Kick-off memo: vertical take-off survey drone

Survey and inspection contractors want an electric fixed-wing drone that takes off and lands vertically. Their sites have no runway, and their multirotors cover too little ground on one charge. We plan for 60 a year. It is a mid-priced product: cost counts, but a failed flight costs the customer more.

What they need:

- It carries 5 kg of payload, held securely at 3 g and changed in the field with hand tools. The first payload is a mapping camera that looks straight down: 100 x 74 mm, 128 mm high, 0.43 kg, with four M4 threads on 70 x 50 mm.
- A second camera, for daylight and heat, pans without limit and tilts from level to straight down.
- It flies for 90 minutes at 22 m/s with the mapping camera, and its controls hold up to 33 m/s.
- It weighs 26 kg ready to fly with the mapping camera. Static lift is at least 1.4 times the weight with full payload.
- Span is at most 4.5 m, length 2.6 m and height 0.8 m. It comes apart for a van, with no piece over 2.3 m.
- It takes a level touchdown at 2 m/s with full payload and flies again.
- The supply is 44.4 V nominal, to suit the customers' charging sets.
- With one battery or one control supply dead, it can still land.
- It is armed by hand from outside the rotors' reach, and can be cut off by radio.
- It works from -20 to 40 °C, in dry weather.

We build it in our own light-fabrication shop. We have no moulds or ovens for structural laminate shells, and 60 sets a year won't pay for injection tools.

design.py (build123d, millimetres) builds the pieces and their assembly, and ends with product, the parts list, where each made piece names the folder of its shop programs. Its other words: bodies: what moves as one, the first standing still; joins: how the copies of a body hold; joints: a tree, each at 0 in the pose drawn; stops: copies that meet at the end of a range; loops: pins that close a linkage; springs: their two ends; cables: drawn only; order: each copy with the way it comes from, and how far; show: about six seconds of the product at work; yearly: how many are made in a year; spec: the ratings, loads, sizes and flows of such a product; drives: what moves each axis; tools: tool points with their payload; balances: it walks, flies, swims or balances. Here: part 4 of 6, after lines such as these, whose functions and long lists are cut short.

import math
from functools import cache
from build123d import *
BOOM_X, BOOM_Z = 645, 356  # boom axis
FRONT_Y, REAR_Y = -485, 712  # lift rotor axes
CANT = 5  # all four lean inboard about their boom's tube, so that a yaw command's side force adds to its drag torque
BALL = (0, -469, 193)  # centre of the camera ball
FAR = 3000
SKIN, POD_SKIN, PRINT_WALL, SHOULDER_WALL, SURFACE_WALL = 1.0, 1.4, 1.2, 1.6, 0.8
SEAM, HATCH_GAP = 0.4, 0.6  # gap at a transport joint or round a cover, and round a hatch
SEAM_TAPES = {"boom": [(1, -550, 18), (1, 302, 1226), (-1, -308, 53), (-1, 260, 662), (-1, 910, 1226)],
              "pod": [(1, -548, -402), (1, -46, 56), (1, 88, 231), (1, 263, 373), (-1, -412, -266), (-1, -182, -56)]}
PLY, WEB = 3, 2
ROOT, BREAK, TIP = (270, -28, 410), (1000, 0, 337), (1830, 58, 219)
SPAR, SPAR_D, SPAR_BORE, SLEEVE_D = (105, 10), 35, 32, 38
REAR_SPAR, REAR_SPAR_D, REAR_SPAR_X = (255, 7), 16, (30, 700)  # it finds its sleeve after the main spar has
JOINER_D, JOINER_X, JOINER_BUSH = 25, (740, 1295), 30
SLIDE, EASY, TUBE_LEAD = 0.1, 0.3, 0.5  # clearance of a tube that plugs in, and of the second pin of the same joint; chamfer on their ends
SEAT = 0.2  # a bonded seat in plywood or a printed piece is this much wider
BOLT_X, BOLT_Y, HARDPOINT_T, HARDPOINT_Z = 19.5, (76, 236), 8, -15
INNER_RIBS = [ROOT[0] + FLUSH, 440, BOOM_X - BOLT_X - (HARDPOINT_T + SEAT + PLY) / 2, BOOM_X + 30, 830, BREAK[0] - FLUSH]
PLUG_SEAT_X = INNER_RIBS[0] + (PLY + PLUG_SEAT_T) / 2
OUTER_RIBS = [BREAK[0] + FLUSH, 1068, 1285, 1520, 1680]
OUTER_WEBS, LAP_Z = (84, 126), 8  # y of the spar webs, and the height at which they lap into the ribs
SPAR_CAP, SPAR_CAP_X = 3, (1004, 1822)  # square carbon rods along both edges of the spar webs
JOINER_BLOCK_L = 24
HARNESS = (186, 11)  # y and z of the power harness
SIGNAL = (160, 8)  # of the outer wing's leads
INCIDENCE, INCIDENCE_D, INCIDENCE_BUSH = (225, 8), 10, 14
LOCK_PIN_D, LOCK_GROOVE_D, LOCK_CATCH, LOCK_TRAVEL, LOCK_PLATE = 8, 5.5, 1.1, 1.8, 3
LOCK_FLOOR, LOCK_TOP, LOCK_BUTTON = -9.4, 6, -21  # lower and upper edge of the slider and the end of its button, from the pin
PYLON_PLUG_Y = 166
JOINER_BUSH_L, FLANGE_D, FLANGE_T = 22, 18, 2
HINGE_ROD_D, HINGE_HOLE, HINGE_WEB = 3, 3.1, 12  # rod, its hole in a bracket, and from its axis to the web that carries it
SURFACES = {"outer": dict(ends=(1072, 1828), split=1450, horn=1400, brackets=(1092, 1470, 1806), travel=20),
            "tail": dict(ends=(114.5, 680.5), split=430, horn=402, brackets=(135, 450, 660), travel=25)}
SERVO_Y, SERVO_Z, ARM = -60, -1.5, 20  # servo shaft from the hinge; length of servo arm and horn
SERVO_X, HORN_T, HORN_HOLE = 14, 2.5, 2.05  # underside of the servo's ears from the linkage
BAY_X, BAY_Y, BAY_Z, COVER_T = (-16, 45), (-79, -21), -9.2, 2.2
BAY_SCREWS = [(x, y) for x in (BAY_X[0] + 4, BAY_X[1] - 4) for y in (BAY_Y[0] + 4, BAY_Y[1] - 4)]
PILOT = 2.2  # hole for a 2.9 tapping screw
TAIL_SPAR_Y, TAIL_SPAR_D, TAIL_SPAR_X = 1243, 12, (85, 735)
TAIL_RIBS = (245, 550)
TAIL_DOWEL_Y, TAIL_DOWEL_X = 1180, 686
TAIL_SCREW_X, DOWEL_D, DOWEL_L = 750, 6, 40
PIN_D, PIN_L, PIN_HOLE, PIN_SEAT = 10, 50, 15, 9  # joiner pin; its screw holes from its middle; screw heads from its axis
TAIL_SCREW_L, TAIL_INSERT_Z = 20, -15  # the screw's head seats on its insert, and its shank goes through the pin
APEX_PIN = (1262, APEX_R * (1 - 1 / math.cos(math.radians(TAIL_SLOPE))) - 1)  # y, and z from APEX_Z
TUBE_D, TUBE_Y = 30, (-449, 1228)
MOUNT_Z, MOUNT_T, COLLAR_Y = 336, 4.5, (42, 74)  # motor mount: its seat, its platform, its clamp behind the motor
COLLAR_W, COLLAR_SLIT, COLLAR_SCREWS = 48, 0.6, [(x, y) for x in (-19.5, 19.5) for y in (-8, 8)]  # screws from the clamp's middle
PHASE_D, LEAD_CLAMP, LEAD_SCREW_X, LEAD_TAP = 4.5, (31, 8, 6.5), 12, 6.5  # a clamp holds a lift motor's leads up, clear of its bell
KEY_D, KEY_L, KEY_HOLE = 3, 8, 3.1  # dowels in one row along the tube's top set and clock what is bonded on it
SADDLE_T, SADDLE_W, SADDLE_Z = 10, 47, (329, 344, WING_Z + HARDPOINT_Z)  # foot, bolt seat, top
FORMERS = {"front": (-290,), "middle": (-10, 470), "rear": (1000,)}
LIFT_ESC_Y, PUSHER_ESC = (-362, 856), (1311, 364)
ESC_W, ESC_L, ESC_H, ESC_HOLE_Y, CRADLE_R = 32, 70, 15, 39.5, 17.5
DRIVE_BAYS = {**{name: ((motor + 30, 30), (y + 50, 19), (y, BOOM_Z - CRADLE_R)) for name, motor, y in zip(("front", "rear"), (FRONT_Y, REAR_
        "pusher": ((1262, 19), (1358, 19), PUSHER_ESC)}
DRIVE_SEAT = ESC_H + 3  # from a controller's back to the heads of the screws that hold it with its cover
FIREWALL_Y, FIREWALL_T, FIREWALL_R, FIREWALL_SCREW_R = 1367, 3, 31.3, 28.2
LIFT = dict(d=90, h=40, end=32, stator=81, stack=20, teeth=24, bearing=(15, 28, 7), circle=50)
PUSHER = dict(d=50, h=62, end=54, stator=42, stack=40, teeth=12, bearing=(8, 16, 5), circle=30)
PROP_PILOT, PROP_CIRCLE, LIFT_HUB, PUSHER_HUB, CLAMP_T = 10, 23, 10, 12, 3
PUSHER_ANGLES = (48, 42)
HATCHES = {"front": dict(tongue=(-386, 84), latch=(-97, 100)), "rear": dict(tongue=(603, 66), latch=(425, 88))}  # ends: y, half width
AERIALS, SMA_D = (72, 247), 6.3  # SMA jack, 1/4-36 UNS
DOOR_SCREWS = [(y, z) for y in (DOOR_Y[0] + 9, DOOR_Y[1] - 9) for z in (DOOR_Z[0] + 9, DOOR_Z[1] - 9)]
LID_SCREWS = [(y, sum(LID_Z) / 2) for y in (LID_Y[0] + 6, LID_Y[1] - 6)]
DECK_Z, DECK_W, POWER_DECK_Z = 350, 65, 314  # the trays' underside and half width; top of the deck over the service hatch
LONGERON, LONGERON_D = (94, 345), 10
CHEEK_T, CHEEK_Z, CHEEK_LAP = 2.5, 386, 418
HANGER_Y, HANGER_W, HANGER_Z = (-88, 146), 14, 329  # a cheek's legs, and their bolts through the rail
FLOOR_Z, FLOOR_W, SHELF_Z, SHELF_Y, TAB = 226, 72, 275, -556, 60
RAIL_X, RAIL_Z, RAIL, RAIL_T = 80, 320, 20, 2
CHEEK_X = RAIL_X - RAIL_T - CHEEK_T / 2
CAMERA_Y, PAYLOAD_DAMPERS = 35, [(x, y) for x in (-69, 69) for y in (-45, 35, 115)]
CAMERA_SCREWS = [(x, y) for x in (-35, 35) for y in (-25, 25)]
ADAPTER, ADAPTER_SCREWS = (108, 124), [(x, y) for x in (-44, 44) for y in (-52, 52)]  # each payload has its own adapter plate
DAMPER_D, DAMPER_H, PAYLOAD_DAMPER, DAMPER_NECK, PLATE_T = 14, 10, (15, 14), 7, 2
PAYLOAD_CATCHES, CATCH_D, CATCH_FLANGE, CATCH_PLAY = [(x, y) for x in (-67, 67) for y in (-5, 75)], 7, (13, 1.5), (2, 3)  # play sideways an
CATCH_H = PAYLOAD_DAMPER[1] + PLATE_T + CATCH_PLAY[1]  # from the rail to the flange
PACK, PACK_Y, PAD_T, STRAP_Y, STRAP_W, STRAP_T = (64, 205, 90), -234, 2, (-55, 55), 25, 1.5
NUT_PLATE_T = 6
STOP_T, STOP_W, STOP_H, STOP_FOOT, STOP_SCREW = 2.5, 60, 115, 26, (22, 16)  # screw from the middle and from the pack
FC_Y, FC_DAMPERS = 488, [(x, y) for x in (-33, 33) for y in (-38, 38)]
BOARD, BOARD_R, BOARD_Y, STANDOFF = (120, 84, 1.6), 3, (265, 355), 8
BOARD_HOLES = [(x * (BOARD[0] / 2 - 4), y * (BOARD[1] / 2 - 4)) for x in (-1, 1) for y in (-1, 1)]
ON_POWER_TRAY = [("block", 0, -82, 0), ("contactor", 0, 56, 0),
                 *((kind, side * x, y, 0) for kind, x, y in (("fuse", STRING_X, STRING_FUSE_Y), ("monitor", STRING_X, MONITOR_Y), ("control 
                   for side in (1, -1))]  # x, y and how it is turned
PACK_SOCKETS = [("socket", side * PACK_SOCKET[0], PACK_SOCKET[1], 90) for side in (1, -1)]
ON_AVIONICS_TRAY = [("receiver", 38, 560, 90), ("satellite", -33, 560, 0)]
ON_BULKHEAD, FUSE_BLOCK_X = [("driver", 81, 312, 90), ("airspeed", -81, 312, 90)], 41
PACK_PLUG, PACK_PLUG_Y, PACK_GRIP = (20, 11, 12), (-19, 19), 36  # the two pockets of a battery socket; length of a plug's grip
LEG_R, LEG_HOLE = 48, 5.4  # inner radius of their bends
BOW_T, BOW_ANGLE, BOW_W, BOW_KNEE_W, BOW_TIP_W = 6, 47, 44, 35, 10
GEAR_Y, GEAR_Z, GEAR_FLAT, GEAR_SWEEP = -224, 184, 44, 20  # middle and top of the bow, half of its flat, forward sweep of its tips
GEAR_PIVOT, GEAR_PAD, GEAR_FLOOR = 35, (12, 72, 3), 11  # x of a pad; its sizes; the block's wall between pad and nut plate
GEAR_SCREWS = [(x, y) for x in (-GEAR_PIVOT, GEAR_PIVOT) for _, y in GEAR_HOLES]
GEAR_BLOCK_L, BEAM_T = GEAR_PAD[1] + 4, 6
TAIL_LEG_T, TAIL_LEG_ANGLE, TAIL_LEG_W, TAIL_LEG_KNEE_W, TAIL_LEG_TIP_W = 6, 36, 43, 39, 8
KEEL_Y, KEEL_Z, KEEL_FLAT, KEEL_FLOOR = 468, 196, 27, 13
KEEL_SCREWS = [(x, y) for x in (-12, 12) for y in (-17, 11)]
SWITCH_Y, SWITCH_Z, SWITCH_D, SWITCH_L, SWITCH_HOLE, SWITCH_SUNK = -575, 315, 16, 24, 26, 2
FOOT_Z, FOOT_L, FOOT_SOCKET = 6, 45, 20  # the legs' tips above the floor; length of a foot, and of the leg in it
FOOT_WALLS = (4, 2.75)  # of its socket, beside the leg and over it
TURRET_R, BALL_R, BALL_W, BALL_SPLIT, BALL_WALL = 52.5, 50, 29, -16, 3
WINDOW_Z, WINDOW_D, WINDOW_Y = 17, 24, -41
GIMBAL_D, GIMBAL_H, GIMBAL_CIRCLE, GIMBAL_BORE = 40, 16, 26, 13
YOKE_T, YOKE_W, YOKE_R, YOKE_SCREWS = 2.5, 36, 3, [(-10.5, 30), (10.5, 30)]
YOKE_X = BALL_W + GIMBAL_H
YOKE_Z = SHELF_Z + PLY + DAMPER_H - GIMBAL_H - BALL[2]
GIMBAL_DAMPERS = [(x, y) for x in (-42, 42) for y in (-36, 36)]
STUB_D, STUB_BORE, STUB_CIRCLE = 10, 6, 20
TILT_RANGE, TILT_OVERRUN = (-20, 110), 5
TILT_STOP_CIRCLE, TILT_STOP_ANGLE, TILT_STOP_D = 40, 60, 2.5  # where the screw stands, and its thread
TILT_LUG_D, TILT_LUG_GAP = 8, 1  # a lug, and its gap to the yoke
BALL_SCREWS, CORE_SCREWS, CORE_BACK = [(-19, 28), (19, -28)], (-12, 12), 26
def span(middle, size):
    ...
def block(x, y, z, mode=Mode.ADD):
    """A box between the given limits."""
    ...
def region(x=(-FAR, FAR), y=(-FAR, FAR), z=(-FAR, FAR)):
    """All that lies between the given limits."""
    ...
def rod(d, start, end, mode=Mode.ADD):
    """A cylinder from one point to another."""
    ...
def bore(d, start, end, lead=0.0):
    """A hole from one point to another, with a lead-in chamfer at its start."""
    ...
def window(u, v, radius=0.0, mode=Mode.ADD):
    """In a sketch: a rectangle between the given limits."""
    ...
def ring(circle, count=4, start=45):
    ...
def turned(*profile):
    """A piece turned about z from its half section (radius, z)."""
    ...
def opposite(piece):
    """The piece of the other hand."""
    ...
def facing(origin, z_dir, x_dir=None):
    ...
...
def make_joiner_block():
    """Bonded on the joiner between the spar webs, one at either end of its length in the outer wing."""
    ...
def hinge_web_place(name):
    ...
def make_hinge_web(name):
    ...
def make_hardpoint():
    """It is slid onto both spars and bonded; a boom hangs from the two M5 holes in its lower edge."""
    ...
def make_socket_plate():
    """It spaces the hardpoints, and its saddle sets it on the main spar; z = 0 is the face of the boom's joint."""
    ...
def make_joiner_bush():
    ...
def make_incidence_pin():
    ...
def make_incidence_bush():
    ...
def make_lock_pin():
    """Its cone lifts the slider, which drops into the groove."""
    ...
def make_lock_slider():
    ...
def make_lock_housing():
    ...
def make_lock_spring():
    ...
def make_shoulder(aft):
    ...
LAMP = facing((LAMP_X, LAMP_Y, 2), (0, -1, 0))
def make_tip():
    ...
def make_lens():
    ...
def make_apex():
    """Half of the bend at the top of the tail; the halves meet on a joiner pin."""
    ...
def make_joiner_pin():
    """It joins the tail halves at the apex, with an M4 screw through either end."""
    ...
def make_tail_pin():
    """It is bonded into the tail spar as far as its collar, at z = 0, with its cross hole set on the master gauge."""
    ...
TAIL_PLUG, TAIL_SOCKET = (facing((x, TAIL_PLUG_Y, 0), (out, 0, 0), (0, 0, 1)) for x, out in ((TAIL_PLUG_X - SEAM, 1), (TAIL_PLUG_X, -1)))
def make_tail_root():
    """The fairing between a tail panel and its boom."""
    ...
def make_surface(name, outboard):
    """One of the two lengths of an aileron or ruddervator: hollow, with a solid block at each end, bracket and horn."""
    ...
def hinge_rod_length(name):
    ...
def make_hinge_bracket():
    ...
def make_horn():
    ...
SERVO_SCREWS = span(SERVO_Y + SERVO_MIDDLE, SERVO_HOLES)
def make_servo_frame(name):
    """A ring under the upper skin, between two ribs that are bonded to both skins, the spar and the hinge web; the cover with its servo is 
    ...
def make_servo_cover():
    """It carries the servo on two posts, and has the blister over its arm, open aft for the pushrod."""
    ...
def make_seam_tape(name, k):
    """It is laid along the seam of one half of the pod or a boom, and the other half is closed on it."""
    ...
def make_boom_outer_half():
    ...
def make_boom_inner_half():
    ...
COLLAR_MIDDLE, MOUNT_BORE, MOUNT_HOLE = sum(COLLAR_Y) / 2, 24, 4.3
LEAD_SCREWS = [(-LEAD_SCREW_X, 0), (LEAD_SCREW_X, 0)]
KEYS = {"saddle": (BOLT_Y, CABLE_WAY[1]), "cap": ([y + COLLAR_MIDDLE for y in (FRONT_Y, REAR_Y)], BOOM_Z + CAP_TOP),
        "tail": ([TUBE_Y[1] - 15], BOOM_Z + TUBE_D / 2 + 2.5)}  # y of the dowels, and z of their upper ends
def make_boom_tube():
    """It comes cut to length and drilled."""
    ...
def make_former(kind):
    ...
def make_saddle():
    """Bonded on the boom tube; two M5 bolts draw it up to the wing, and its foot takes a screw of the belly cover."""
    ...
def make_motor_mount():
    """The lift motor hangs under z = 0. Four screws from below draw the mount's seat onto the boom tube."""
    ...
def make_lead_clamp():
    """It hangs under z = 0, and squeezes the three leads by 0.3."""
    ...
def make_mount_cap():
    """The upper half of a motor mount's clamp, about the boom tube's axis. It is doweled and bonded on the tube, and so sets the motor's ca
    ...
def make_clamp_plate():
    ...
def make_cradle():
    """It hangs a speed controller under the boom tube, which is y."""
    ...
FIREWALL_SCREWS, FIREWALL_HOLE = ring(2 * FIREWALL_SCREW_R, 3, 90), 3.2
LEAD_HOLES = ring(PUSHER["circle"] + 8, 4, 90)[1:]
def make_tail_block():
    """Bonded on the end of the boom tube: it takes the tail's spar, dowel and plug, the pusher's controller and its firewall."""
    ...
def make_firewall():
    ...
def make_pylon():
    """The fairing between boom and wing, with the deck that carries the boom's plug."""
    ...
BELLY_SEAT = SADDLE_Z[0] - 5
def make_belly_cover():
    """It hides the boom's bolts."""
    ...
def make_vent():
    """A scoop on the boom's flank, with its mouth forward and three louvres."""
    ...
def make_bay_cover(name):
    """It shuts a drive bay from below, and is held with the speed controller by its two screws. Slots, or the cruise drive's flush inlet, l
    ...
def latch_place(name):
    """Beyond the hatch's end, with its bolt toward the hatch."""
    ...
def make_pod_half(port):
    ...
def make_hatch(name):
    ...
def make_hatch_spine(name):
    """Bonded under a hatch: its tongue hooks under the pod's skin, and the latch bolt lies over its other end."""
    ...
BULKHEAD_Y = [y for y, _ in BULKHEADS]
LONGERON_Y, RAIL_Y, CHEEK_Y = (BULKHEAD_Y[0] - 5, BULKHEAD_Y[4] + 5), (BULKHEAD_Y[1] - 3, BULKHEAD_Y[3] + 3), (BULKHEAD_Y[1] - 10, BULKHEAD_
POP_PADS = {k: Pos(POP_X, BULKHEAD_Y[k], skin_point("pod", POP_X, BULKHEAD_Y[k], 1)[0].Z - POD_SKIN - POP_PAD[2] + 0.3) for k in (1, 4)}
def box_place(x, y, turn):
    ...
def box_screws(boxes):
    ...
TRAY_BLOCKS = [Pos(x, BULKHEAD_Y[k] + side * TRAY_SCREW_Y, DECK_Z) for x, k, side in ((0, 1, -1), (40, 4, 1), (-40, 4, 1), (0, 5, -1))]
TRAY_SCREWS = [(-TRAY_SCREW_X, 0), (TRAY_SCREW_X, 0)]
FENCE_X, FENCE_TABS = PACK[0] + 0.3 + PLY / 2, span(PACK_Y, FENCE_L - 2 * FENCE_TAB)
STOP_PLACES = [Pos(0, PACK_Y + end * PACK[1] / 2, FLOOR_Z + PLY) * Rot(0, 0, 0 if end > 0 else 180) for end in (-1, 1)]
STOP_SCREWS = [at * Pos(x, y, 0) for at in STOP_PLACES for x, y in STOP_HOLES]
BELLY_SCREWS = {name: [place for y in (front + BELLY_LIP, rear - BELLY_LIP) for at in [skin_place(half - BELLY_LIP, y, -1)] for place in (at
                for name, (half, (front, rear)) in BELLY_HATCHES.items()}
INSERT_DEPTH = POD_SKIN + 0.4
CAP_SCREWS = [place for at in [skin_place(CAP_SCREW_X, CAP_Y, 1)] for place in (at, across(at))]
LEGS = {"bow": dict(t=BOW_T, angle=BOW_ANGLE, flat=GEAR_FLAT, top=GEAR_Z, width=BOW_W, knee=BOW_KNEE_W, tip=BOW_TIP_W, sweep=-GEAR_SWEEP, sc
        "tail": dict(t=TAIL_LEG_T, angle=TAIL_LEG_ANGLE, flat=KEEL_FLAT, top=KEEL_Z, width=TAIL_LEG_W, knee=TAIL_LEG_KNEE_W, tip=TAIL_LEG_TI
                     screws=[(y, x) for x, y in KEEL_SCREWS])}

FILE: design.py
def leg_slope(name):
    """The place at the end of a leg's bend, in the middle of the strip with x down the leg, and the leg's outline there."""
    sizes = LEGS[name]
    t, angle, middle = sizes["t"], math.radians(sizes["angle"]), LEG_R + sizes["t"] / 2
    length = (sizes["top"] - t / 2 - middle * (1 - math.cos(angle)) - FOOT_Z) / math.sin(angle)
    root, tip = span(0, sizes["knee"]), span(sizes["sweep"], sizes["tip"])
    outline = [(0, root[0]), (length - FOOT_SOCKET, tip[0]), (length, tip[0]), (length, tip[1]), (length - FOOT_SOCKET, tip[1]), (0, root[1])]
    return Pos(sizes["flat"], 0, -t - LEG_R) * Rot(0, sizes["angle"], 0) * Pos(0, 0, middle), outline


def foot_place(name):
    start, outline = leg_slope(name)
    return start * Pos(outline[2][0], LEGS[name]["sweep"], 0)

def make_leg(name):
    """The bow with both front legs, or the tail leg; z = 0 is its upper face."""
    sizes, (start, outline) = LEGS[name], leg_slope(name)
    t, flat, width = sizes["t"], sizes["flat"], sizes["width"]
    bend = Axis((flat, 0, -t - LEG_R), (0, 1, 0))
    with BuildPart() as leg:
        with BuildSketch(Plane.YZ.offset(flat)):
            window(span(0, 2 * width), (-t, 0))
        revolve(axis=bend, revolution_arc=sizes["angle"])
        for share in (0, 0.25, 0.5, 0.75, 1):
            with BuildSketch(Plane(Pos(bend.position) * Rot(0, share * sizes["angle"], 0) * Plane.YZ.location)):
                window(span(0, width + share * (sizes["knee"] - width)), span(LEG_R + t / 2, 2 * t))
        loft(mode=Mode.INTERSECT)
        block((-flat, flat), span(0, width), (-t, 0))
        with BuildSketch(Plane(start)):
            Polygon(*outline, align=None)
        extrude(amount=t / 2, both=True)
        if name == "bow":
            with BuildSketch() as ears:
                window(span(GEAR_PIVOT, GEAR_PAD[0]), span(0, GEAR_PAD[1]), 5)
                window((0, flat), span(0, BOW_W))
                fillet([v for v in ears.vertices() if abs(v.X - GEAR_PIVOT) < GEAR_PAD[0] * 0.6 and abs(v.Y) < BOW_W / 2 + 1], 2.5)
            extrude(amount=-t)
            mirror(about=Plane.YZ)
        for x, y in sizes["screws"]:
            bore(LEG_HOLE, (x, y, 0), (x, y, -t))
    return leg.part


def make_foot(name):
    """A short skid on a leg's tip, which ends at x = 0."""
    t, tip = LEGS[name]["t"], LEGS[name]["tip"]
    with BuildPart() as foot:
        rod(2 * FOOT_Z, (0, -FOOT_L / 2, 0), (0, FOOT_L / 2, 0))
        fillet(foot.edges().filter_by(GeomType.CIRCLE), FOOT_Z - 2)
        with BuildSketch(Plane.YZ):
            RectangleRounded(tip + 2 * FOOT_WALLS[0], t + 2 * FOOT_WALLS[1], 2)
        extrude(amount=1 - FOOT_SOCKET)
        block((-FOOT_SOCKET, 0), span(0, tip + SEAT), span(0, t + SEAT), Mode.SUBTRACT)
    return foot.part


# ================================================================ camera turret (about the ball's centre)
TILT_STOP = ring(TILT_STOP_CIRCLE, 1, TILT_STOP_ANGLE)[0]
YOKE_TAPS = [*((side, at) for side in (-1, 1) for at in YOKE_SCREWS), (-1, TILT_STOP)]  # arm and place of each tapped hole


def make_yoke():
    outer = YOKE_X + YOKE_T
    with BuildPart() as yoke:
        with BuildSketch(ACROSS):
            window((-outer, outer), (-100, YOKE_Z), YOKE_R + YOKE_T)
            window((-YOKE_X, YOKE_X), (-200, YOKE_Z - YOKE_T), YOKE_R, Mode.SUBTRACT)
        extrude(amount=YOKE_W / 2, both=True)
        with BuildSketch(Plane.YZ):
            window(span(0, YOKE_W), (0, YOKE_Z))
            Circle(YOKE_W / 2)
        extrude(amount=outer, both=True, mode=Mode.INTERSECT)
        for side, circle in ((1, GIMBAL_CIRCLE), (-1, STUB_CIRCLE)):
            for d, (y, z) in [(8, (0, 0)), (12, (0, 31)), *((2.7, at) for at in ring(circle)), *((2.5, at) for at in YOKE_SCREWS)]:
                bore(d, (side * YOKE_X, y, z), (side * outer, y, z))
        bore(TILT_STOP_D, (-YOKE_X, *TILT_STOP), (-outer, *TILT_STOP))
        with BuildSketch(Plane.XY.offset(YOKE_Z)):
            Circle((SLIP_SHAFT + SEAT) / 2)
            window((-FAR, FAR), (SLIP_FLAT + SEAT / 2, FAR), mode=Mode.SUBTRACT)
            with Locations(*ring(GIMBAL_CIRCLE)):
                Circle(2.7 / 2)
        extrude(amount=-YOKE_T, mode=Mode.SUBTRACT)
    return yoke.part


STUB_FLANGE, STUB_BEARING, BEARING_SEAT = 4, 5, 19.05  # the 6800 bearing is bonded in its seat


def make_stub_axle():
    """Its flange stands on the yoke at z = 0, and the camera's leads pass through it."""
    seat, end = (STUB_D - 0.03) / 2, GIMBAL_H + STUB_BEARING
    with BuildPart() as stub:
        add(turned((STUB_BORE / 2, 0), (13, 0), (13, STUB_FLANGE), (6.2, STUB_FLANGE), (6.2, GIMBAL_H), (seat, GIMBAL_H), (seat, end), (seat - 0.5, end + 0.5),
                   (STUB_BORE / 2, end + 0.5)))
        for x, y in ring(STUB_CIRCLE):
            bore(2.5, (x, y, 0), (x, y, STUB_FLANGE))
    return stub.part


def ball(inset=0.0):
    """The camera ball with its flat sides, or the room inside it."""
    sphere = Solid.make_sphere(BALL_R - inset, Plane.YZ, -90, 90)
    return sphere & region(x=span(0, 2 * (BALL_W - (BALL_WALL if inset else 0))))


def make_ball_shell():
    """The back of the ball: the tilt motor's rotor is screwed to one side, and the bearing sits in the other, between the stop lugs."""
    past = TILT_OVERRUN + 2 * math.degrees(math.asin((TILT_LUG_D + TILT_STOP_D) / 2 / TILT_STOP_CIRCLE))
    with BuildPart() as shell:
        add(ball())
        add(ball(PRINT_WALL + 0.4), mode=Mode.SUBTRACT)
        rod(23, (-BALL_W, 0, 0), (STUB_BEARING + 1.5 - BALL_W, 0, 0))
        for x, z in BALL_SCREWS:
            rod(8.6, (x, BALL_SPLIT, z), (x, BALL_R, z))
        for z in CORE_SCREWS:
            rod(9, (0, CORE_BACK, z), (0, BALL_R, z))
        add(ball() & region(y=(BALL_SPLIT, FAR)), mode=Mode.INTERSECT)
        for tilt in (TILT_RANGE[0] - past, TILT_RANGE[1] + past):
            y, z = ring(TILT_STOP_CIRCLE, 1, TILT_STOP_ANGLE - tilt)[0]
            rod(TILT_LUG_D, (-BALL_W, y, z), (TILT_LUG_GAP - YOKE_X, y, z))
        bore(BEARING_SEAT, (-BALL_W, 0, 0), (STUB_BEARING - BALL_W, 0, 0))
        bore(16.5, (-BALL_W, 0, 0), (0, 0, 0))
        bore(10, (BALL_W, 0, 0), (0, 0, 0))
        for y, z in ring(GIMBAL_CIRCLE):  # the rotor's screws, and the way to them from the other side
            bore(2.8, (-BALL_W, y, z), (BALL_W, y, z))
        for (x, z), seat in [*((at, BALL_SPLIT + 2.5) for at in BALL_SCREWS), *(((0, z), CORE_BACK + 3) for z in CORE_SCREWS)]:
            bore(3.3, (x, BALL_SPLIT, z), (x, seat, z))
            bore(6.2, (x, seat, z), (x, BALL_R, z))
    return shell.part


def make_ball_face():
    with BuildPart() as face:
        add(ball())
        add(ball(PRINT_WALL + 0.4), mode=Mode.SUBTRACT)
        for x, z in BALL_SCREWS:
            rod(7.6, (x, BALL_SPLIT, z), (x, -BALL_R, z))
        for z in (-WINDOW_Z, WINDOW_Z):
            rod(WINDOW_D + 4, (0, WINDOW_Y + 4, z), (0, -BALL_R, z))
        add(ball() & region(y=(-FAR, BALL_SPLIT)), mode=Mode.INTERSECT)
        for x, z in BALL_SCREWS:
            bore(PILOT, (x, BALL_SPLIT, z), (x, BALL_SPLIT - 9, z))
        for z in (-WINDOW_Z, WINDOW_Z):
            bore(WINDOW_D + SEAT, (0, WINDOW_Y + 2, z), (0, -BALL_R, z))
            bore(WINDOW_D - 3, (0, 0, z), (0, -BALL_R, z))
    return face.part


COVER_SEAT = YOKE_X + YOKE_T + 2.5


def make_turret_cover():
    """One side of the turret: half of its neck, and the cheek over a yoke arm. Its screws lie below the pod, and it comes off downward."""
    top = YOKE_Z - 5
    with BuildPart() as cover:
        for y, z in YOKE_SCREWS:
            rod(8, (YOKE_X + YOKE_T, y, z), (TURRET_R, y, z))
        rod(2 * TURRET_R - PRINT_WALL, (0, 0, 0), (0, 0, top), Mode.INTERSECT)
        with BuildSketch(Plane.XZ):
            for r, mode in ((TURRET_R, Mode.ADD), (TURRET_R - PRINT_WALL, Mode.SUBTRACT)):
                Circle(r, mode=mode)
                window((-r, r), (0, top), mode=mode)
            window((0, FAR), (-FAR, FAR), mode=Mode.INTERSECT)
        revolve(axis=Axis.Z)
        add(region(x=(SEAM / 2, FAR)) - region(x=(0, BALL_W + 0.5), z=(-FAR, 44)), mode=Mode.INTERSECT)
        for y, z in YOKE_SCREWS:
            bore(2.8, (YOKE_X, y, z), (TURRET_R, y, z))
            bore(5.2, (COVER_SEAT, y, z), (TURRET_R + 1, y, z))
    return cover.part


# ================================================================ where the copies stand: port and starboard take turns
UP, DOWN, AFT, FORWARD, PORT, STARBOARD = (0, 0, 1), (0, 0, -1), (0, 1, 0), (0, -1, 0), (1, 0, 0), (-1, 0, 0)
SIDES, LETTERS = ("Port", "Starboard"), "ABCDEF"


def both(*places, flat="x"):
    return [copy for place in places for copy in (place, across(place, flat))]


def outboard(x, at):
    return facing((x, *at), PORT, UP)


def inboard(x, at):
    return facing((x, *at), STARBOARD, UP)


def rib_at(panel, x):
    return both(panel * Plane.YZ.offset(x).location, flat="z")


def frame_at(y):
    return ACROSS.offset(-y).location


def from_behind(place, holes, depth):
    """Screws that go into a piece's underside through a wall of that depth."""
    return [place * facing((x, y, -depth), DOWN) for x, y in holes]


def from_above(place, holes, height):
    return [place * Pos(x, y, height) for x, y in holes]


def each(places, screws, *sizes):
    return [screw for place in places for screw in screws(place, *sizes)]


HINGES = {"outer": WING * hinge("outer"), "tail": TAIL * hinge("tail")}
PANEL_AT = {"outer": WING, "tail": TAIL}
SERVO_PIN = Vector(0, SERVO_Y, SERVO_Z - ARM)
LINK = Vector(0, 0, -ARM) - SERVO_PIN
LINK_AT = facing(SERVO_PIN, STARBOARD, LINK.cross(Vector(STARBOARD)))  # y along the pushrod
CLEVISES = [at * LINK_AT * end for at in HINGES.values() for end in (Pos(), Pos(0, LINK.length, 0) * Rot(0, 0, 180))]
LOCKS_AT = [WING * place for place in LOCK_PLACES]
JOINT_IN, JOINT_OUT = ([x + gap for x in (ROOT[0], BREAK[0])] for gap in (-SEAM / 2, SEAM / 2))  # faces of the root and the outer joint
PYLON_JOINT = BOOM_LINE * Pos(0, PYLON_PLUG_Y, SADDLE_Z[2])
POWER_AT = {"Power socket": WING * outboard(JOINT_IN[0], HARNESS), "Power plug": WING * inboard(JOINT_OUT[0], HARNESS),
            "Pylon socket": PYLON_JOINT * Rot(0, 180, 0), "Pylon plug": PYLON_JOINT}
EAR_SCREWS = {name: both(*from_above(at, POWER_SCREWS, POWER[name]["ears"][1])) for name, at in POWER_AT.items()}
CANTED = BOOM_LINE * Pos(0, 0, BOOM_Z) * Rot(0, -CANT, 0) * Pos(0, 0, -BOOM_Z)  # the boom's frame, turned about its tube
LIFT_AT = [CANTED * facing((0, y, MOUNT_Z), DOWN, STARBOARD) for y in (FRONT_Y, REAR_Y)]
LIFT_HUBS = both(*(at * Pos(0, 0, LIFT["h"]) for at in LIFT_AT))
FIREWALL_AT = BOOM_LINE * facing((0, FIREWALL_Y, BOOM_Z), AFT, STARBOARD)
PUSHER_AT = FIREWALL_AT * Pos(0, 0, FIREWALL_T)
PUSHER_HUBS = both(PUSHER_AT * Pos(0, 0, PUSHER["h"]))
MOUNTS_AT = [CANTED * Pos(0, y, MOUNT_Z) for y in (FRONT_Y, REAR_Y)]
ESCS_AT = [BOOM_LINE * Pos(0, *at) for *_, at in DRIVE_BAYS.values()]
BALL_AT, GEAR_AT, KEEL_AT = Pos(*BALL), Pos(0, GEAR_Y, GEAR_Z), Pos(0, KEEL_Y, KEEL_Z)
TAIL_LEG_AT = KEEL_AT * Rot(0, 0, 90)
DECK_AT, SHELF_AT = Pos(0, 0, DECK_Z + PLY), Pos(0, 0, SHELF_Z + PLY)
FC_AT, RADIO_AT, BULKHEAD_AT = DECK_AT * Pos(0, FC_Y, DAMPER_H), facing((0, FC_Y, DECK_Z), DOWN, AFT), frame_at(BULKHEAD_Y[0] - PLY / 2)
BOARDS_AT = [facing((0, y, POWER_DECK_Z - PLY - STANDOFF), DOWN, out) for y, out in zip(BOARD_Y, (PORT, STARBOARD))]  # each has its outlets toward its wing
FUSE_BLOCKS_AT = both(facing((FUSE_BLOCK_X, HARNESS[0], POWER_DECK_Z - PLY), DOWN, PORT), flat="y")
PAYLOAD_AT, GIMBAL_AT = Pos(0, 0, RAIL_Z + PAYLOAD_DAMPER[1]), SHELF_AT * Pos(0, BALL[1], DAMPER_H)
ADAPTER_AT, SWITCH_AT = PAYLOAD_AT * Pos(0, CAMERA_Y, 0), across(flank(SWITCH_Y, SWITCH_Z) * Pos(0, 0, -SWITCH_SUNK))
PAN_AT, TILT_AT = GIMBAL_AT * facing((0, 0, 0), DOWN), BALL_AT * inboard(YOKE_X, (0, 0))
STUB_AT = BALL_AT * outboard(-YOKE_X, (0, 0))
SOCKETS_AT = facing((0, BULKHEAD_Y[1] + PLY / 2, 0), AFT, STARBOARD)
PACKS_Z = FLOOR_Z + PLY + PAD_T
BOX_NAMES = {"contactor": "Contactor", "fuse": "Main fuse", "control fuse": "Control fuse", "block": "Distribution block", "socket": "Battery socket",
             "monitor": "Battery monitor", "receiver": "Control receiver", "satellite": "Satellite receiver", "airspeed": "Airspeed sensor", "driver": "Gimbal driver"}
BOXES_AT = {name: [base * box_place(*at) for base, boxes in ((DECK_AT, ON_POWER_TRAY + ON_AVIONICS_TRAY), (BULKHEAD_AT, ON_BULKHEAD), (SOCKETS_AT, PACK_SOCKETS))
                   for box, *at in boxes if box == kind]
            for kind, name in BOX_NAMES.items()}

AT = {
    # wing
    **{f"Inner rib {letter}": rib_at(WING, x) for letter, x in zip(LETTERS, INNER_RIBS)},
    **{f"Outer rib {letter}": rib_at(WING, x) for letter, x in zip(LETTERS, OUTER_RIBS)},
    "Main spar": both(WING * outboard(0.5, SPAR)),
    "Rear spar": both(WING * outboard(REAR_SPAR_X[0], REAR_SPAR)),
    "Joiner": both(WING * outboard(JOINER_X[0], SPAR)),
    "Joiner bush": both(*(WING * inboard(x, SPAR) for x in (JOINER_X[0] + JOINER_BUSH_L + 5, JOINT_IN[1]))),
    "Incidence pin": both(WING * inboard(JOINT_OUT[1], INCIDENCE)),
    "Incidence bush": both(WING * inboard(JOINT_IN[1], INCIDENCE)),
    "Hardpoint": both(*(WING * Plane.YZ.offset(x).location for x in span(BOOM_X, 2 * BOLT_X)), flat="z"),
    "Socket plate": both(PYLON_JOINT),
    "Front spar web": both(WING * frame_at(OUTER_WEBS[0]), flat="z"),
    "Rear spar web": both(WING * frame_at(OUTER_WEBS[1]), flat="z"),
    "Spar cap": both(*(WING * facing(start, end - start, AFT) for start, end in (spar_cap_ends(*cap) for cap in SPAR_CAPS)), flat="y"),
    "Joiner block": [at for rib, end in ((0, 1), (2, -1)) for at in rib_at(WING, OUTER_RIBS[rib] + end * (PLY + SEAT + JOINER_BLOCK_L) / 2)],
    "Aileron web": both(WING * hinge_web_place("outer") * frame_at(0), flat="z"),
    **dict.fromkeys(("Lock housing", "Lock slider", "Lock pin"), both(*LOCKS_AT)),
    "Lock spring": both(*(at * facing((0, LOCK_TOP, LOCK_PLATE / 2 + 0.1), AFT) for at in LOCKS_AT)),
    **{name: both(at, flat="y" if name == "Pylon socket" else "x") for name, at in POWER_AT.items()},
    "Plug seat": rib_at(WING, PLUG_SEAT_X),
    "Socket screw": EAR_SCREWS["Power socket"] + EAR_SCREWS["Pylon socket"],
    "Plug screw": EAR_SCREWS["Power plug"],
    "Pylon screw": EAR_SCREWS["Pylon plug"],
    "Signal socket": both(WING * outboard(JOINT_IN[1], SIGNAL), TAIL * TAIL_SOCKET, flat="y"),
    "Signal plug": both(WING * inboard(JOINT_OUT[1], SIGNAL), TAIL * TAIL_PLUG, flat="y"),
    # tail
    **{f"Tail rib {letter}": rib_at(TAIL, x) for letter, x in zip(LETTERS, TAIL_RIBS)},
    "Tail web": both(TAIL * hinge_web_place("tail") * frame_at(0), flat="z"),
    "Tail spar": both(TAIL * outboard(TAIL_SPAR_X[0], (TAIL_SPAR_Y, 0))),
    "Tail dowel": both(TAIL * outboard(TAIL_DOWEL_X, (TAIL_DOWEL_Y, 0))),
    "Tail tape": both(TAIL, flat="z"),
    "Tail pin": both(TAIL * outboard(TAIL_SPAR_X[1], (TAIL_SPAR_Y, 0))),
    "Joiner pin": [APEX * outboard(0, APEX_PIN)],
    "Tail insert": both(TAIL * facing((TAIL_SCREW_X, TAIL_SPAR_Y, TAIL_INSERT_Z), DOWN)),
    "Tail screw": both(TAIL * facing((TAIL_SCREW_X, TAIL_SPAR_Y, TAIL_INSERT_Z), DOWN)),
    "Apex screw": both(APEX * facing((PIN_HOLE, APEX_PIN[0], APEX_PIN[1] - PIN_SEAT), DOWN)),
    # control surfaces: the aileron's first, then the ruddervator's
    "Aileron rod": both(WING * hinge("outer", SURFACES["outer"]["ends"][0]) * outboard(1, (0, 0))),
    "Ruddervator rod": both(TAIL * hinge("tail", SURFACES["tail"]["ends"][0]) * outboard(1, (0, 0))),
    "Hinge bracket": both(*(PANEL_AT[name] * hinge(name, x) for name, sizes in SURFACES.items() for x in sizes["brackets"])),
    "Horn": both(*(at * Plane.YZ.location for at in HINGES.values()), flat="z"),
    "Servo case": both(*(at * inboard(SERVO_X, (SERVO_Y, SERVO_Z)) for at in HINGES.values())),
    "Servo output": both(*(at * facing((SERVO_X, SERVO_Y, SERVO_Z), STARBOARD, AFT) for at in HINGES.values())),
    "Pushrod": both(*(at * LINK_AT * facing((0, LINK.length / 2 + 20, 0), AFT) for at in HINGES.values())),
    "Clevis": both(*CLEVISES),
    "Clevis nut": both(*(at * facing((0, 16, 0), AFT) for at in CLEVISES)),
    "Clevis screw": both(*(at * Pos(0, 0, 3) for at in CLEVISES)),
    "Servo screw": both(*(at * inboard(SERVO_X - 2, (y, SERVO_Z)) for at in HINGES.values() for y in SERVO_SCREWS)),
    "Servo cover screw": both(*each(HINGES.values(), from_behind, BAY_SCREWS, COVER_T - BAY_Z)),
    # booms
    "Boom tube": both(BOOM_LINE * facing((0, TUBE_Y[0], BOOM_Z), AFT, UP), flat="y"),
    "Tube dowel": both(*(BOOM_LINE * Pos(0, y, z - KEY_L) for places, z in KEYS.values() for y in places)),
    **{f"Boom tape {letter}": both(BOOM_LINE) for letter, _ in zip(LETTERS, SEAM_TAPES["boom"])},
    **{f"{kind.capitalize()} former": both(*(BOOM_LINE * frame_at(y) for y in places)) for kind, places in FORMERS.items()},
    "Saddle": both(*(BOOM_LINE * frame_at(y) for y in BOLT_Y)),
    "Boom bolt": both(*from_behind(BOOM_LINE * Pos(0, 0, SADDLE_Z[1]), [(x, y) for x in (-BOLT_X, BOLT_X) for y in BOLT_Y], 0)),
    "Belly cover": both(BOOM_LINE),
    "Belly screw": both(*from_behind(BOOM_LINE * Pos(0, 0, BELLY_SEAT), [(0, y) for y in BOLT_Y], 0)),
    **dict.fromkeys(("Port vent", "Starboard vent"), both(BOOM_LINE)),
    "Motor mount": both(*MOUNTS_AT),
    "Mount cap": both(*(at * Pos(0, 0, BOOM_Z - MOUNT_Z) * frame_at(COLLAR_MIDDLE) for at in MOUNTS_AT), flat="z"),
    "Mount screw": both(*each([at * Pos(0, COLLAR_MIDDLE, 0) for at in MOUNTS_AT], from_behind, COLLAR_SCREWS, 0)),
    "Lead clamp": both(*(at * Pos(0, COLLAR_MIDDLE, 0) for at in MOUNTS_AT)),
    "Lead clamp screw": both(*each([at * Pos(0, COLLAR_MIDDLE, 0) for at in MOUNTS_AT], from_behind, LEAD_SCREWS, LEAD_CLAMP[2])),
    **dict.fromkeys(("Lift motor base", "Lift motor stator", "Lift motor bell"), both(*LIFT_AT)),
    "Lift motor bearing": both(*(at * Pos(0, 0, z) for at in LIFT_AT for z in bearing_seats(LIFT))),
    "Lift motor screw": both(*each(LIFT_AT, from_behind, ring(LIFT["circle"]), MOUNT_T)),
    "Anticlockwise propeller": [LIFT_HUBS[0], LIFT_HUBS[3]],
    "Clockwise propeller": [LIFT_HUBS[2], LIFT_HUBS[1]],
    "Clamp plate": [at * Pos(0, 0, LIFT_HUB) for at in LIFT_HUBS],
    "Propeller screw": both(*each(LIFT_AT, from_above, ring(PROP_CIRCLE), LIFT["h"] + LIFT_HUB + CLAMP_T)),
    "Cradle": both(*(BOOM_LINE * Pos(0, y, BOOM_Z) for y in LIFT_ESC_Y)),
    "Speed controller": both(*ESCS_AT),
    "Controller screw": both(*each(ESCS_AT, from_behind, [(0, y) for y in span(0, 2 * ESC_HOLE_Y)], DRIVE_SEAT)),
    **{f"{name.capitalize()} bay cover": both(BOOM_LINE) for name in DRIVE_BAYS},
    "Firewall": both(FIREWALL_AT),
    "Grommet": both(*from_above(FIREWALL_AT, LEAD_HOLES, -1)),
    "Firewall insert": both(*from_above(FIREWALL_AT, FIREWALL_SCREWS, 0)),
    "Firewall screw": both(*from_above(FIREWALL_AT, FIREWALL_SCREWS, FIREWALL_T)),
    **dict.fromkeys(("Pusher base", "Pusher stator", "Pusher bell"), both(PUSHER_AT)),
    "Pusher bearing": both(*(PUSHER_AT * Pos(0, 0, z) for z in bearing_seats(PUSHER))),
    "Pusher screw": both(*from_behind(PUSHER_AT, ring(PUSHER["circle"]), FIREWALL_T)),
    "Pusher washer": [at * Pos(0, 0, PUSHER_HUB) for at in PUSHER_HUBS],
    "Pusher nut": [at * Pos(0, 0, PUSHER_HUB + 1.6) for at in PUSHER_HUBS],
    # pod
    **{f"Bulkhead {letter}": [frame_at(y)] for letter, y in zip(LETTERS, BULKHEAD_Y)},
    "Longeron": both(facing((LONGERON[0], LONGERON_Y[0], LONGERON[1]), AFT)),
    "Cheek": rib_at(Pos(), CHEEK_X),
    "Cheek bolt": both(*(outboard(RAIL_X, (y, HANGER_Z)) for y in HANGER_Y)),
    "Cheek nut": both(*(inboard(CHEEK_X - CHEEK_T / 2, (y, HANGER_Z)) for y in HANGER_Y)),
    "Fence": rib_at(Pos(), FENCE_X),
    "Battery stop": STOP_PLACES,
    "Stop washer": [at * Pos(0, 0, STOP_T) for at in STOP_SCREWS],
    "Stop screw": [at * Pos(0, 0, STOP_T + 0.8) for at in STOP_SCREWS],
    "Nut plate": [at * Pos(0, 0, -PLY - NUT_PLATE_T) for at in STOP_PLACES],
    "Floor beam": rib_at(Pos(), GEAR_FLAT + (BEAM_T + SEAT) / 2),
    "Tray block": TRAY_BLOCKS,
    "Tray screw": each(TRAY_BLOCKS, from_above, TRAY_SCREWS, PLY),
    "Battery pack": both(*(Pos(PACK[0] / 2, PACK_Y, PACKS_Z + z) for z in (0, PACK[2]))),
    "Battery strap": [Pos(0, PACK_Y + y, 0) for y in STRAP_Y],
    "Battery plug": each(BOXES_AT["Battery socket"], from_behind, [(0, y) for y in PACK_PLUG_Y], 0),
    "Payload damper": from_above(Pos(), PAYLOAD_DAMPERS, RAIL_Z),
    "Catch sleeve": from_above(Pos(), PAYLOAD_CATCHES, RAIL_Z),
    "Catch screw": from_above(Pos(), PAYLOAD_CATCHES, RAIL_Z + CATCH_H + CATCH_FLANGE[1]),
    "Catch nut": from_behind(Pos(), PAYLOAD_CATCHES, RAIL_T - RAIL_Z),
    "Controller damper": from_above(FC_AT, FC_DAMPERS, -DAMPER_H),
    "Turret damper": from_above(GIMBAL_AT, GIMBAL_DAMPERS, -DAMPER_H),
    "Camera screw": from_above(ADAPTER_AT, CAMERA_SCREWS, 0),
    "Adapter screw": from_behind(ADAPTER_AT, ADAPTER_SCREWS, PLATE_T),
    "Payload nut": from_above(ADAPTER_AT, ADAPTER_SCREWS, PLATE_T),
    **BOXES_AT,
    "Fuse block": FUSE_BLOCKS_AT,
    "Power screw": from_behind(DECK_AT, box_screws(ON_POWER_TRAY), PLY),
    "Avionics screw": from_behind(DECK_AT, box_screws(ON_AVIONICS_TRAY), PLY) + from_behind(RADIO_AT, box_holes("radio"), PLY),
    "Deck screw": each(FUSE_BLOCKS_AT, from_behind, box_holes("fuse block"), PLY),
    "Driver screw": from_behind(BULKHEAD_AT, box_screws(ON_BULKHEAD), PLY),
    "Battery socket screw": from_behind(SOCKETS_AT, box_screws(PACK_SOCKETS), PLY),
    "Flight controller screw": from_behind(FC_AT, box_holes("controller"), 0),
    "Converter board": BOARDS_AT,
    "Standoff": each(BOARDS_AT, from_above, BOARD_HOLES, -STANDOFF),
    "Standoff screw": each(BOARDS_AT, from_behind, BOARD_HOLES, STANDOFF + PLY),
    "Board screw": each(BOARDS_AT, from_above, BOARD_HOLES, BOARD[2]),
    "Hatch insert": [at * Pos(0, 0, -INSERT_DEPTH) for places in BELLY_SCREWS.values() for at in places],
    "Hatch screw": [at for places in BELLY_SCREWS.values() for at in places],
    "Hatch pad": list(POP_PADS.values()),
    "Cap screw": CAP_SCREWS,
    "Door screw": [flank(*at) for at in DOOR_SCREWS],
    "Lid screw": [flank(*at) for at in LID_SCREWS],
    **dict.fromkeys(("Latch case", "Latch bolt"), [latch_place(name) for name in HATCHES]),
    "Aerial socket": [crown(y) for y in AERIALS],
    "Aerial seat": [crown(y) for y in AERIALS],
    "Gear pad": both(GEAR_AT * Pos(GEAR_PIVOT, 0, 0)),
    "Gear plate": both(GEAR_AT * Pos(GEAR_PIVOT, 0, GEAR_PAD[2] + GEAR_FLOOR)),
    "Leg screw": from_behind(GEAR_AT, GEAR_SCREWS, BOW_T),
    "Keel screw": from_behind(KEEL_AT, KEEL_SCREWS, TAIL_LEG_T),
    "Foot": both(GEAR_AT * foot_place("bow"), flat="y"),
    "Tail foot": [TAIL_LEG_AT * foot_place("tail")],
    # turret: the pan motor first, then the tilt motor
    **dict.fromkeys(("Gimbal stator", "Gimbal rotor"), [PAN_AT, TILT_AT]),
    "Gimbal stator screw": [*from_behind(PAN_AT, ring(GIMBAL_CIRCLE), PLATE_T + SLIP_FLANGE), *from_behind(TILT_AT, ring(GIMBAL_CIRCLE), YOKE_T)],
    "Gimbal rotor screw": [*from_above(PAN_AT, ring(GIMBAL_CIRCLE), GIMBAL_H + YOKE_T), *from_above(TILT_AT, ring(GIMBAL_CIRCLE), GIMBAL_H + BALL_WALL)],
    "Stub screw": from_behind(STUB_AT, ring(STUB_CIRCLE), YOKE_T),

    "Tilt stop screw": [BALL_AT * inboard(-YOKE_X - YOKE_T, TILT_STOP)],
    "Turret cover": [BALL_AT, BALL_AT * Rot(0, 0, 180)],
    "Turret screw": both(*(BALL_AT * outboard(COVER_SEAT, at) for at in YOKE_SCREWS)),
    **{name: [BALL_AT * facing((0, WINDOW_Y + 2, z), FORWARD)] for name, z in (("Ball window", WINDOW_Z), ("Thermal window", -WINDOW_Z))},
    "Ball screw": [BALL_AT * facing((x, BALL_SPLIT + 2.5, z), AFT) for x, z in BALL_SCREWS],
    "Core screw": [BALL_AT * facing((0, CORE_BACK + 3, z), AFT) for z in CORE_SCREWS],
}


def placed(name, piece):
    return [at * piece for at in AT[name]]


if __name__ == "__main__":
    tapping, m25x6, m3x6, m3x8 = make_tapping_screw(9.5), make_button_screw(2.5, 6), make_button_screw(3, 6), make_button_screw(3, 8)
    assembly = Compound(children=[
        WING * make_skin("inner", 1),  # Port inner upper skin-1
        WING * opposite(make_skin("inner", 1)),  # Starboard inner upper skin-1
        WING * make_skin("inner", -1),  # Port inner lower skin-1
        WING * opposite(make_skin("inner", -1)),  # Starboard inner lower skin-1
        WING * make_skin("outer", 1),  # Port outer upper skin-1
        WING * opposite(make_skin("outer", 1)),  # Starboard outer upper skin-1
        WING * make_skin("outer", -1),  # Port outer lower skin-1
        WING * opposite(make_skin("outer", -1)),  # Starboard outer lower skin-1
        TAIL * make_skin("tail", 1),  # Port tail upper skin-1
        across(TAIL) * opposite(make_skin("tail", 1)),  # Starboard tail upper skin-1
        TAIL * make_skin("tail", -1),  # Port tail lower skin-1
        across(TAIL) * opposite(make_skin("tail", -1)),  # Starboard tail lower skin-1
        WING * make_nose_tape("inner"),  # Port inner tape-1
        WING * opposite(make_nose_tape("inner")),  # Starboard inner tape-1
        WING * make_nose_tape("outer"),  # Port outer tape-1
        WING * opposite(make_nose_tape("outer")),  # Starboard outer tape-1
        *placed("Tail tape", make_nose_tape("tail")),  # Tail tape
        WING * make_lining("inner", 1),  # Port inner upper lining-1
        WING * opposite(make_lining("inner", 1)),  # Starboard inner upper lining-1
        WING * make_lining("inner", -1),  # Port inner lower lining-1
        WING * opposite(make_lining("inner", -1)),  # Starboard inner lower lining-1
        WING * make_lining("outer", 1),  # Port outer upper lining-1
        WING * opposite(make_lining("outer", 1)),  # Starboard outer upper lining-1
        WING * make_lining("outer", -1),  # Port outer lower lining-1
        WING * opposite(make_lining("outer", -1)),  # Starboard outer lower lining-1
        TAIL * make_lining("tail", 1),  # Port tail upper lining-1
        across(TAIL) * opposite(make_lining("tail", 1)),  # Starboard tail upper lining-1
        TAIL * make_lining("tail", -1),  # Port tail lower lining-1
        across(TAIL) * opposite(make_lining("tail", -1)),  # Starboard tail lower lining-1
        WING * make_shoulder(-1),  # Port front shoulder-1
        WING * opposite(make_shoulder(-1)),  # Starboard front shoulder-1
        WING * make_shoulder(1),  # Port rear shoulder-1
        WING * opposite(make_shoulder(1)),  # Starboard rear shoulder-1
        WING * make_tip(),  # Port tip-1
        WING * opposite(make_tip()),  # Starboard tip-1
        WING * make_lens(),  # Port lens-1
        WING * opposite(make_lens()),  # Starboard lens-1
        WING * LAMP * make_lamp(),  # Port lamp-1
        across(WING * LAMP) * make_lamp(),  # Starboard lamp-1
        *placed("Inner rib A", make_inner_rib(INNER_RIBS[0])),  # Inner rib A
        *placed("Inner rib B", make_inner_rib(INNER_RIBS[1])),  # Inner rib B
        *placed("Inner rib C", make_inner_rib(INNER_RIBS[2])),  # Inner rib C
        *placed("Inner rib D", make_inner_rib(INNER_RIBS[3])),  # Inner rib D
        *placed("Inner rib E", make_inner_rib(INNER_RIBS[4])),  # Inner rib E
        *placed("Inner rib F", make_inner_rib(INNER_RIBS[5])),  # Inner rib F
        *placed("Outer rib A", make_outer_rib(OUTER_RIBS[0])),  # Outer rib A
        *placed("Outer rib B", make_outer_rib(OUTER_RIBS[1])),  # Outer rib B
        *placed("Outer rib C", make_outer_rib(OUTER_RIBS[2])),  # Outer rib C
        *placed("Outer rib D", make_outer_rib(OUTER_RIBS[3])),  # Outer rib D
        *placed("Outer rib E", make_outer_rib(OUTER_RIBS[4])),  # Outer rib E
        *placed("Main spar", make_plug_tube(SPAR_D - SLIDE, SPAR_BORE, JOINT_IN[1] - PLY - 0.5)),  # Main spar
        *placed("Rear spar", make_plug_tube(REAR_SPAR_D - EASY, REAR_SPAR_D - 2.5, REAR_SPAR_X[1] - REAR_SPAR_X[0])),  # Rear spar
        *placed("Joiner", make_plug_tube(JOINER_D - SLIDE, JOINER_D - 3, JOINER_X[1] - JOINER_X[0])),  # Joiner
        *placed("Joiner bush", make_joiner_bush()),  # Joiner bush
        *placed("Incidence pin", make_incidence_pin()),  # Incidence pin
        *placed("Incidence bush", make_incidence_bush()),  # Incidence bush
        *placed("Hardpoint", make_hardpoint()),  # Hardpoint
        *placed("Socket plate", make_socket_plate()),  # Socket plate
        *placed("Lock housing", make_lock_housing()),  # Lock housing
        *placed("Lock slider", make_lock_slider()),  # Lock slider
        *placed("Lock pin", make_lock_pin()),  # Lock pin
        *placed("Lock spring", make_lock_spring()),  # Lock spring
        *placed("Front spar web", make_spar_web(OUTER_WEBS[0])),  # Front spar web
        *placed("Rear spar web", make_spar_web(OUTER_WEBS[1])),  # Rear spar web
        *placed("Aileron web", make_hinge_web("outer")),  # Aileron web
        *placed("Spar cap", make_square_rod(SPAR_CAP, SPAR_CAP_X[1] - SPAR_CAP_X[0])),  # Spar cap
        *placed("Joiner block", make_joiner_block()),  # Joiner block
        *placed("Power socket", make_power_connector("Power socket")),  # Power socket
        *placed("Power plug", make_power_connector("Power plug")),  # Power plug
        *placed("Pylon socket", make_power_connector("Pylon socket")),  # Pylon socket
        *placed("Pylon plug", make_power_connector("Pylon plug")),  # Pylon plug
        *placed("Plug seat", make_plug_seat()),  # Plug seat
        *placed("Socket screw", tapping),  # Socket screw
        *placed("Plug screw", m3x8),  # Plug screw
        *placed("Pylon screw", tapping),  # Pylon screw
        *placed("Signal socket", make_signal_connector(False)),  # Signal socket
        *placed("Signal plug", make_signal_connector(True)),  # Signal plug
        APEX * make_apex(),  # Port apex-1
        APEX * opposite(make_apex()),  # Starboard apex-1
        TAIL * make_tail_root(),  # Port tail root-1
        across(TAIL) * opposite(make_tail_root()),  # Starboard tail root-1
        *placed("Tail rib A", make_tail_rib(TAIL_RIBS[0])),  # Tail rib A
        *placed("Tail rib B", make_tail_rib(TAIL_RIBS[1])),  # Tail rib B
        *placed("Tail web", make_hinge_web("tail")),  # Tail web
        *placed("Tail spar", make_tube(TAIL_SPAR_D, PIN_D, TAIL_SPAR_X[1] - TAIL_SPAR_X[0])),  # Tail spar
        *placed("Tail dowel", make_dowel(DOWEL_D, DOWEL_L)),  # Tail dowel
        *placed("Joiner pin", make_joiner_pin()),  # Joiner pin
        *placed("Tail pin", make_tail_pin()),  # Tail pin
        *placed("Tail insert", make_insert(4, 8)),  # Tail insert
        *placed("Tail screw", make_button_screw(4, TAIL_SCREW_L)),  # Tail screw
        *placed("Apex screw", make_button_screw(4, 12)),  # Apex screw
        WING * make_surface("outer", False),  # Port inner aileron-1
        WING * opposite(make_surface("outer", False)),  # Starboard inner aileron-1
        WING * make_surface("outer", True),  # Port outer aileron-1
        WING * opposite(make_surface("outer", True)),  # Starboard outer aileron-1
        *placed("Aileron rod", make_rod(HINGE_ROD_D, hinge_rod_length("outer"))),  # Aileron rod
        HINGES["outer"] * make_servo_frame("outer"),  # Port aileron frame-1
        across(HINGES["outer"]) * opposite(make_servo_frame("outer")),  # Starboard aileron frame-1
        TAIL * make_surface("tail", False),  # Port inner ruddervator-1
        across(TAIL) * opposite(make_surface("tail", False)),  # Starboard inner ruddervator-1
        TAIL * make_surface("tail", True),  # Port outer ruddervator-1
        across(TAIL) * opposite(make_surface("tail", True)),  # Starboard outer ruddervator-1
        *placed("Ruddervator rod", make_rod(HINGE_ROD_D, hinge_rod_length("tail"))),  # Ruddervator rod
        HINGES["tail"] * make_servo_frame("tail"),  # Port ruddervator frame-1
        across(HINGES["tail"]) * opposite(make_servo_frame("tail")),  # Starboard ruddervator frame-1
        *[at * make_servo_cover() for at in HINGES.values()],  # Port servo cover
        *[across(at) * cover for cover in [opposite(make_servo_cover())] for at in HINGES.values()],  # Starboard servo cover
        *placed("Hinge bracket", make_hinge_bracket()),  # Hinge bracket
        *placed("Horn", make_horn()),  # Horn
        *placed("Servo case", make_servo_case()),  # Servo case
        *placed("Servo output", make_servo_output()),  # Servo output
        *placed("Clevis", make_clevis()),  # Clevis
        *placed("Pushrod", make_threaded_rod(3, 40)),  # Pushrod
        *placed("Clevis nut", make_nut(3, 5.5, 1.5)),  # Clevis nut
        *placed("Clevis screw", make_cap_screw(2, 6)),  # Clevis screw
        *placed("Servo screw", tapping),  # Servo screw
        *placed("Servo cover screw", tapping),  # Servo cover screw
        BOOM_LINE * make_boom_outer_half(),  # Port boom outer half-1
        across(BOOM_LINE) * opposite(make_boom_outer_half()),  # Starboard boom outer half-1
        BOOM_LINE * make_boom_inner_half(),  # Port boom inner half-1
        across(BOOM_LINE) * opposite(make_boom_inner_half()),  # Starboard boom inner half-1
        BOOM_LINE * make_pylon(),  # Port pylon-1
        across(BOOM_LINE) * opposite(make_pylon()),  # Starboard pylon-1
        BOOM_LINE * make_tail_block(),  # Port tail block-1
        across(BOOM_LINE) * opposite(make_tail_block()),  # Starboard tail block-1
        *placed("Port vent", make_vent()),  # Port vent
        *placed("Starboard vent", opposite(make_vent())),  # Starboard vent
        *placed("Boom tube", make_boom_tube()),  # Boom tube
        *placed("Tube dowel", make_dowel(KEY_D, KEY_L)),  # Tube dowel
        *placed("Boom tape A", make_seam_tape("boom", 0)),  # Boom tape A
        *placed("Boom tape B", make_seam_tape("boom", 1)),  # Boom tape B
        *placed("Boom tape C", make_seam_tape("boom", 2)),  # Boom tape C
        *placed("Boom tape D", make_seam_tape("boom", 3)),  # Boom tape D
        *placed("Boom tape E", make_seam_tape("boom", 4)),  # Boom tape E
        *placed("Front former", make_former("front")),  # Front former
        *placed("Middle former", make_former("middle")),  # Middle former
        *placed("Rear former", make_former("rear")),  # Rear former
        *placed("Saddle", make_saddle()),  # Saddle
        *placed("Belly cover", make_belly_cover()),  # Belly cover
        *placed("Motor mount", make_motor_mount()),  # Motor mount
        *placed("Mount cap", make_mount_cap()),  # Mount cap
        *placed("Lead clamp", make_lead_clamp()),  # Lead clamp
        *placed("Lead clamp screw", make_button_screw(3, 12)),  # Lead clamp screw
        *placed("Clamp plate", make_clamp_plate()),  # Clamp plate
        *placed("Cradle", make_cradle()),  # Cradle
        *placed("Speed controller", make_speed_controller()),  # Speed controller
        *placed("Firewall", make_firewall()),  # Firewall
        *placed("Front bay cover", make_bay_cover("front")),  # Front bay cover
        *placed("Rear bay cover", make_bay_cover("rear")),  # Rear bay cover
        *placed("Pusher bay cover", make_bay_cover("pusher")),  # Pusher bay cover
        *placed("Mount screw", make_cap_screw(4, 30)),  # Mount screw
        *placed("Boom bolt", make_cap_screw(5, 60)),  # Boom bolt
        *placed("Belly screw", make_button_screw(3, 10)),  # Belly screw
        *placed("Lift motor base", make_motor_base(LIFT)),  # Lift motor base
        *placed("Lift motor stator", make_motor_stator(LIFT)),  # Lift motor stator
        *placed("Lift motor bearing", make_motor_bearing(LIFT)),  # Lift motor bearing
        *placed("Lift motor bell", make_motor_bell(LIFT)),  # Lift motor bell
        *placed("Pusher base", make_motor_base(PUSHER)),  # Pusher base
        *placed("Pusher stator", make_motor_stator(PUSHER)),  # Pusher stator
        *placed("Pusher bearing", make_motor_bearing(PUSHER)),  # Pusher bearing
        *placed("Pusher bell", make_motor_bell(PUSHER)),  # Pusher bell
        *placed("Lift motor screw", make_cap_screw(4, 10)),  # Lift motor screw
        *placed("Anticlockwise propeller", make_lift_propeller(-1)),  # Anticlockwise propeller
        *placed("Clockwise propeller", make_lift_propeller(1)),  # Clockwise propeller
        *placed("Propeller screw", make_cap_screw(4, 20)),  # Propeller screw
        *placed("Controller screw", make_tapping_screw(13)),  # Controller screw
        *placed("Grommet", make_tube(9.9, 7.6, FIREWALL_T + 1)),  # Grommet
        *placed("Firewall insert", make_insert(3, 6)),  # Firewall insert
        *placed("Firewall screw", make_cap_screw(3, 8)),  # Firewall screw
        *placed("Pusher screw", make_cap_screw(4, 8)),  # Pusher screw
        PUSHER_HUBS[0] * Rot(0, 0, -PUSHER_ANGLES[0]) * make_pusher_propeller(1),  # Port pusher propeller-1
        PUSHER_HUBS[1] * Rot(0, 0, PUSHER_ANGLES[1]) * make_pusher_propeller(-1),  # Starboard pusher propeller-1
        *placed("Pusher washer", make_tube(16, 8.4, 1.6)),  # Pusher washer
        *placed("Pusher nut", make_nut(8, 13, 6.8, 2.4)),  # Pusher nut
        Location() * make_pod_half(True),  # Port pod half-1
        Location() * make_pod_half(False),  # Starboard pod half-1
        Location() * make_hatch("front"),  # Front hatch-1
        Location() * make_hatch_spine("front"),  # Front spine-1
        Location() * make_hatch("rear"),  # Rear hatch-1
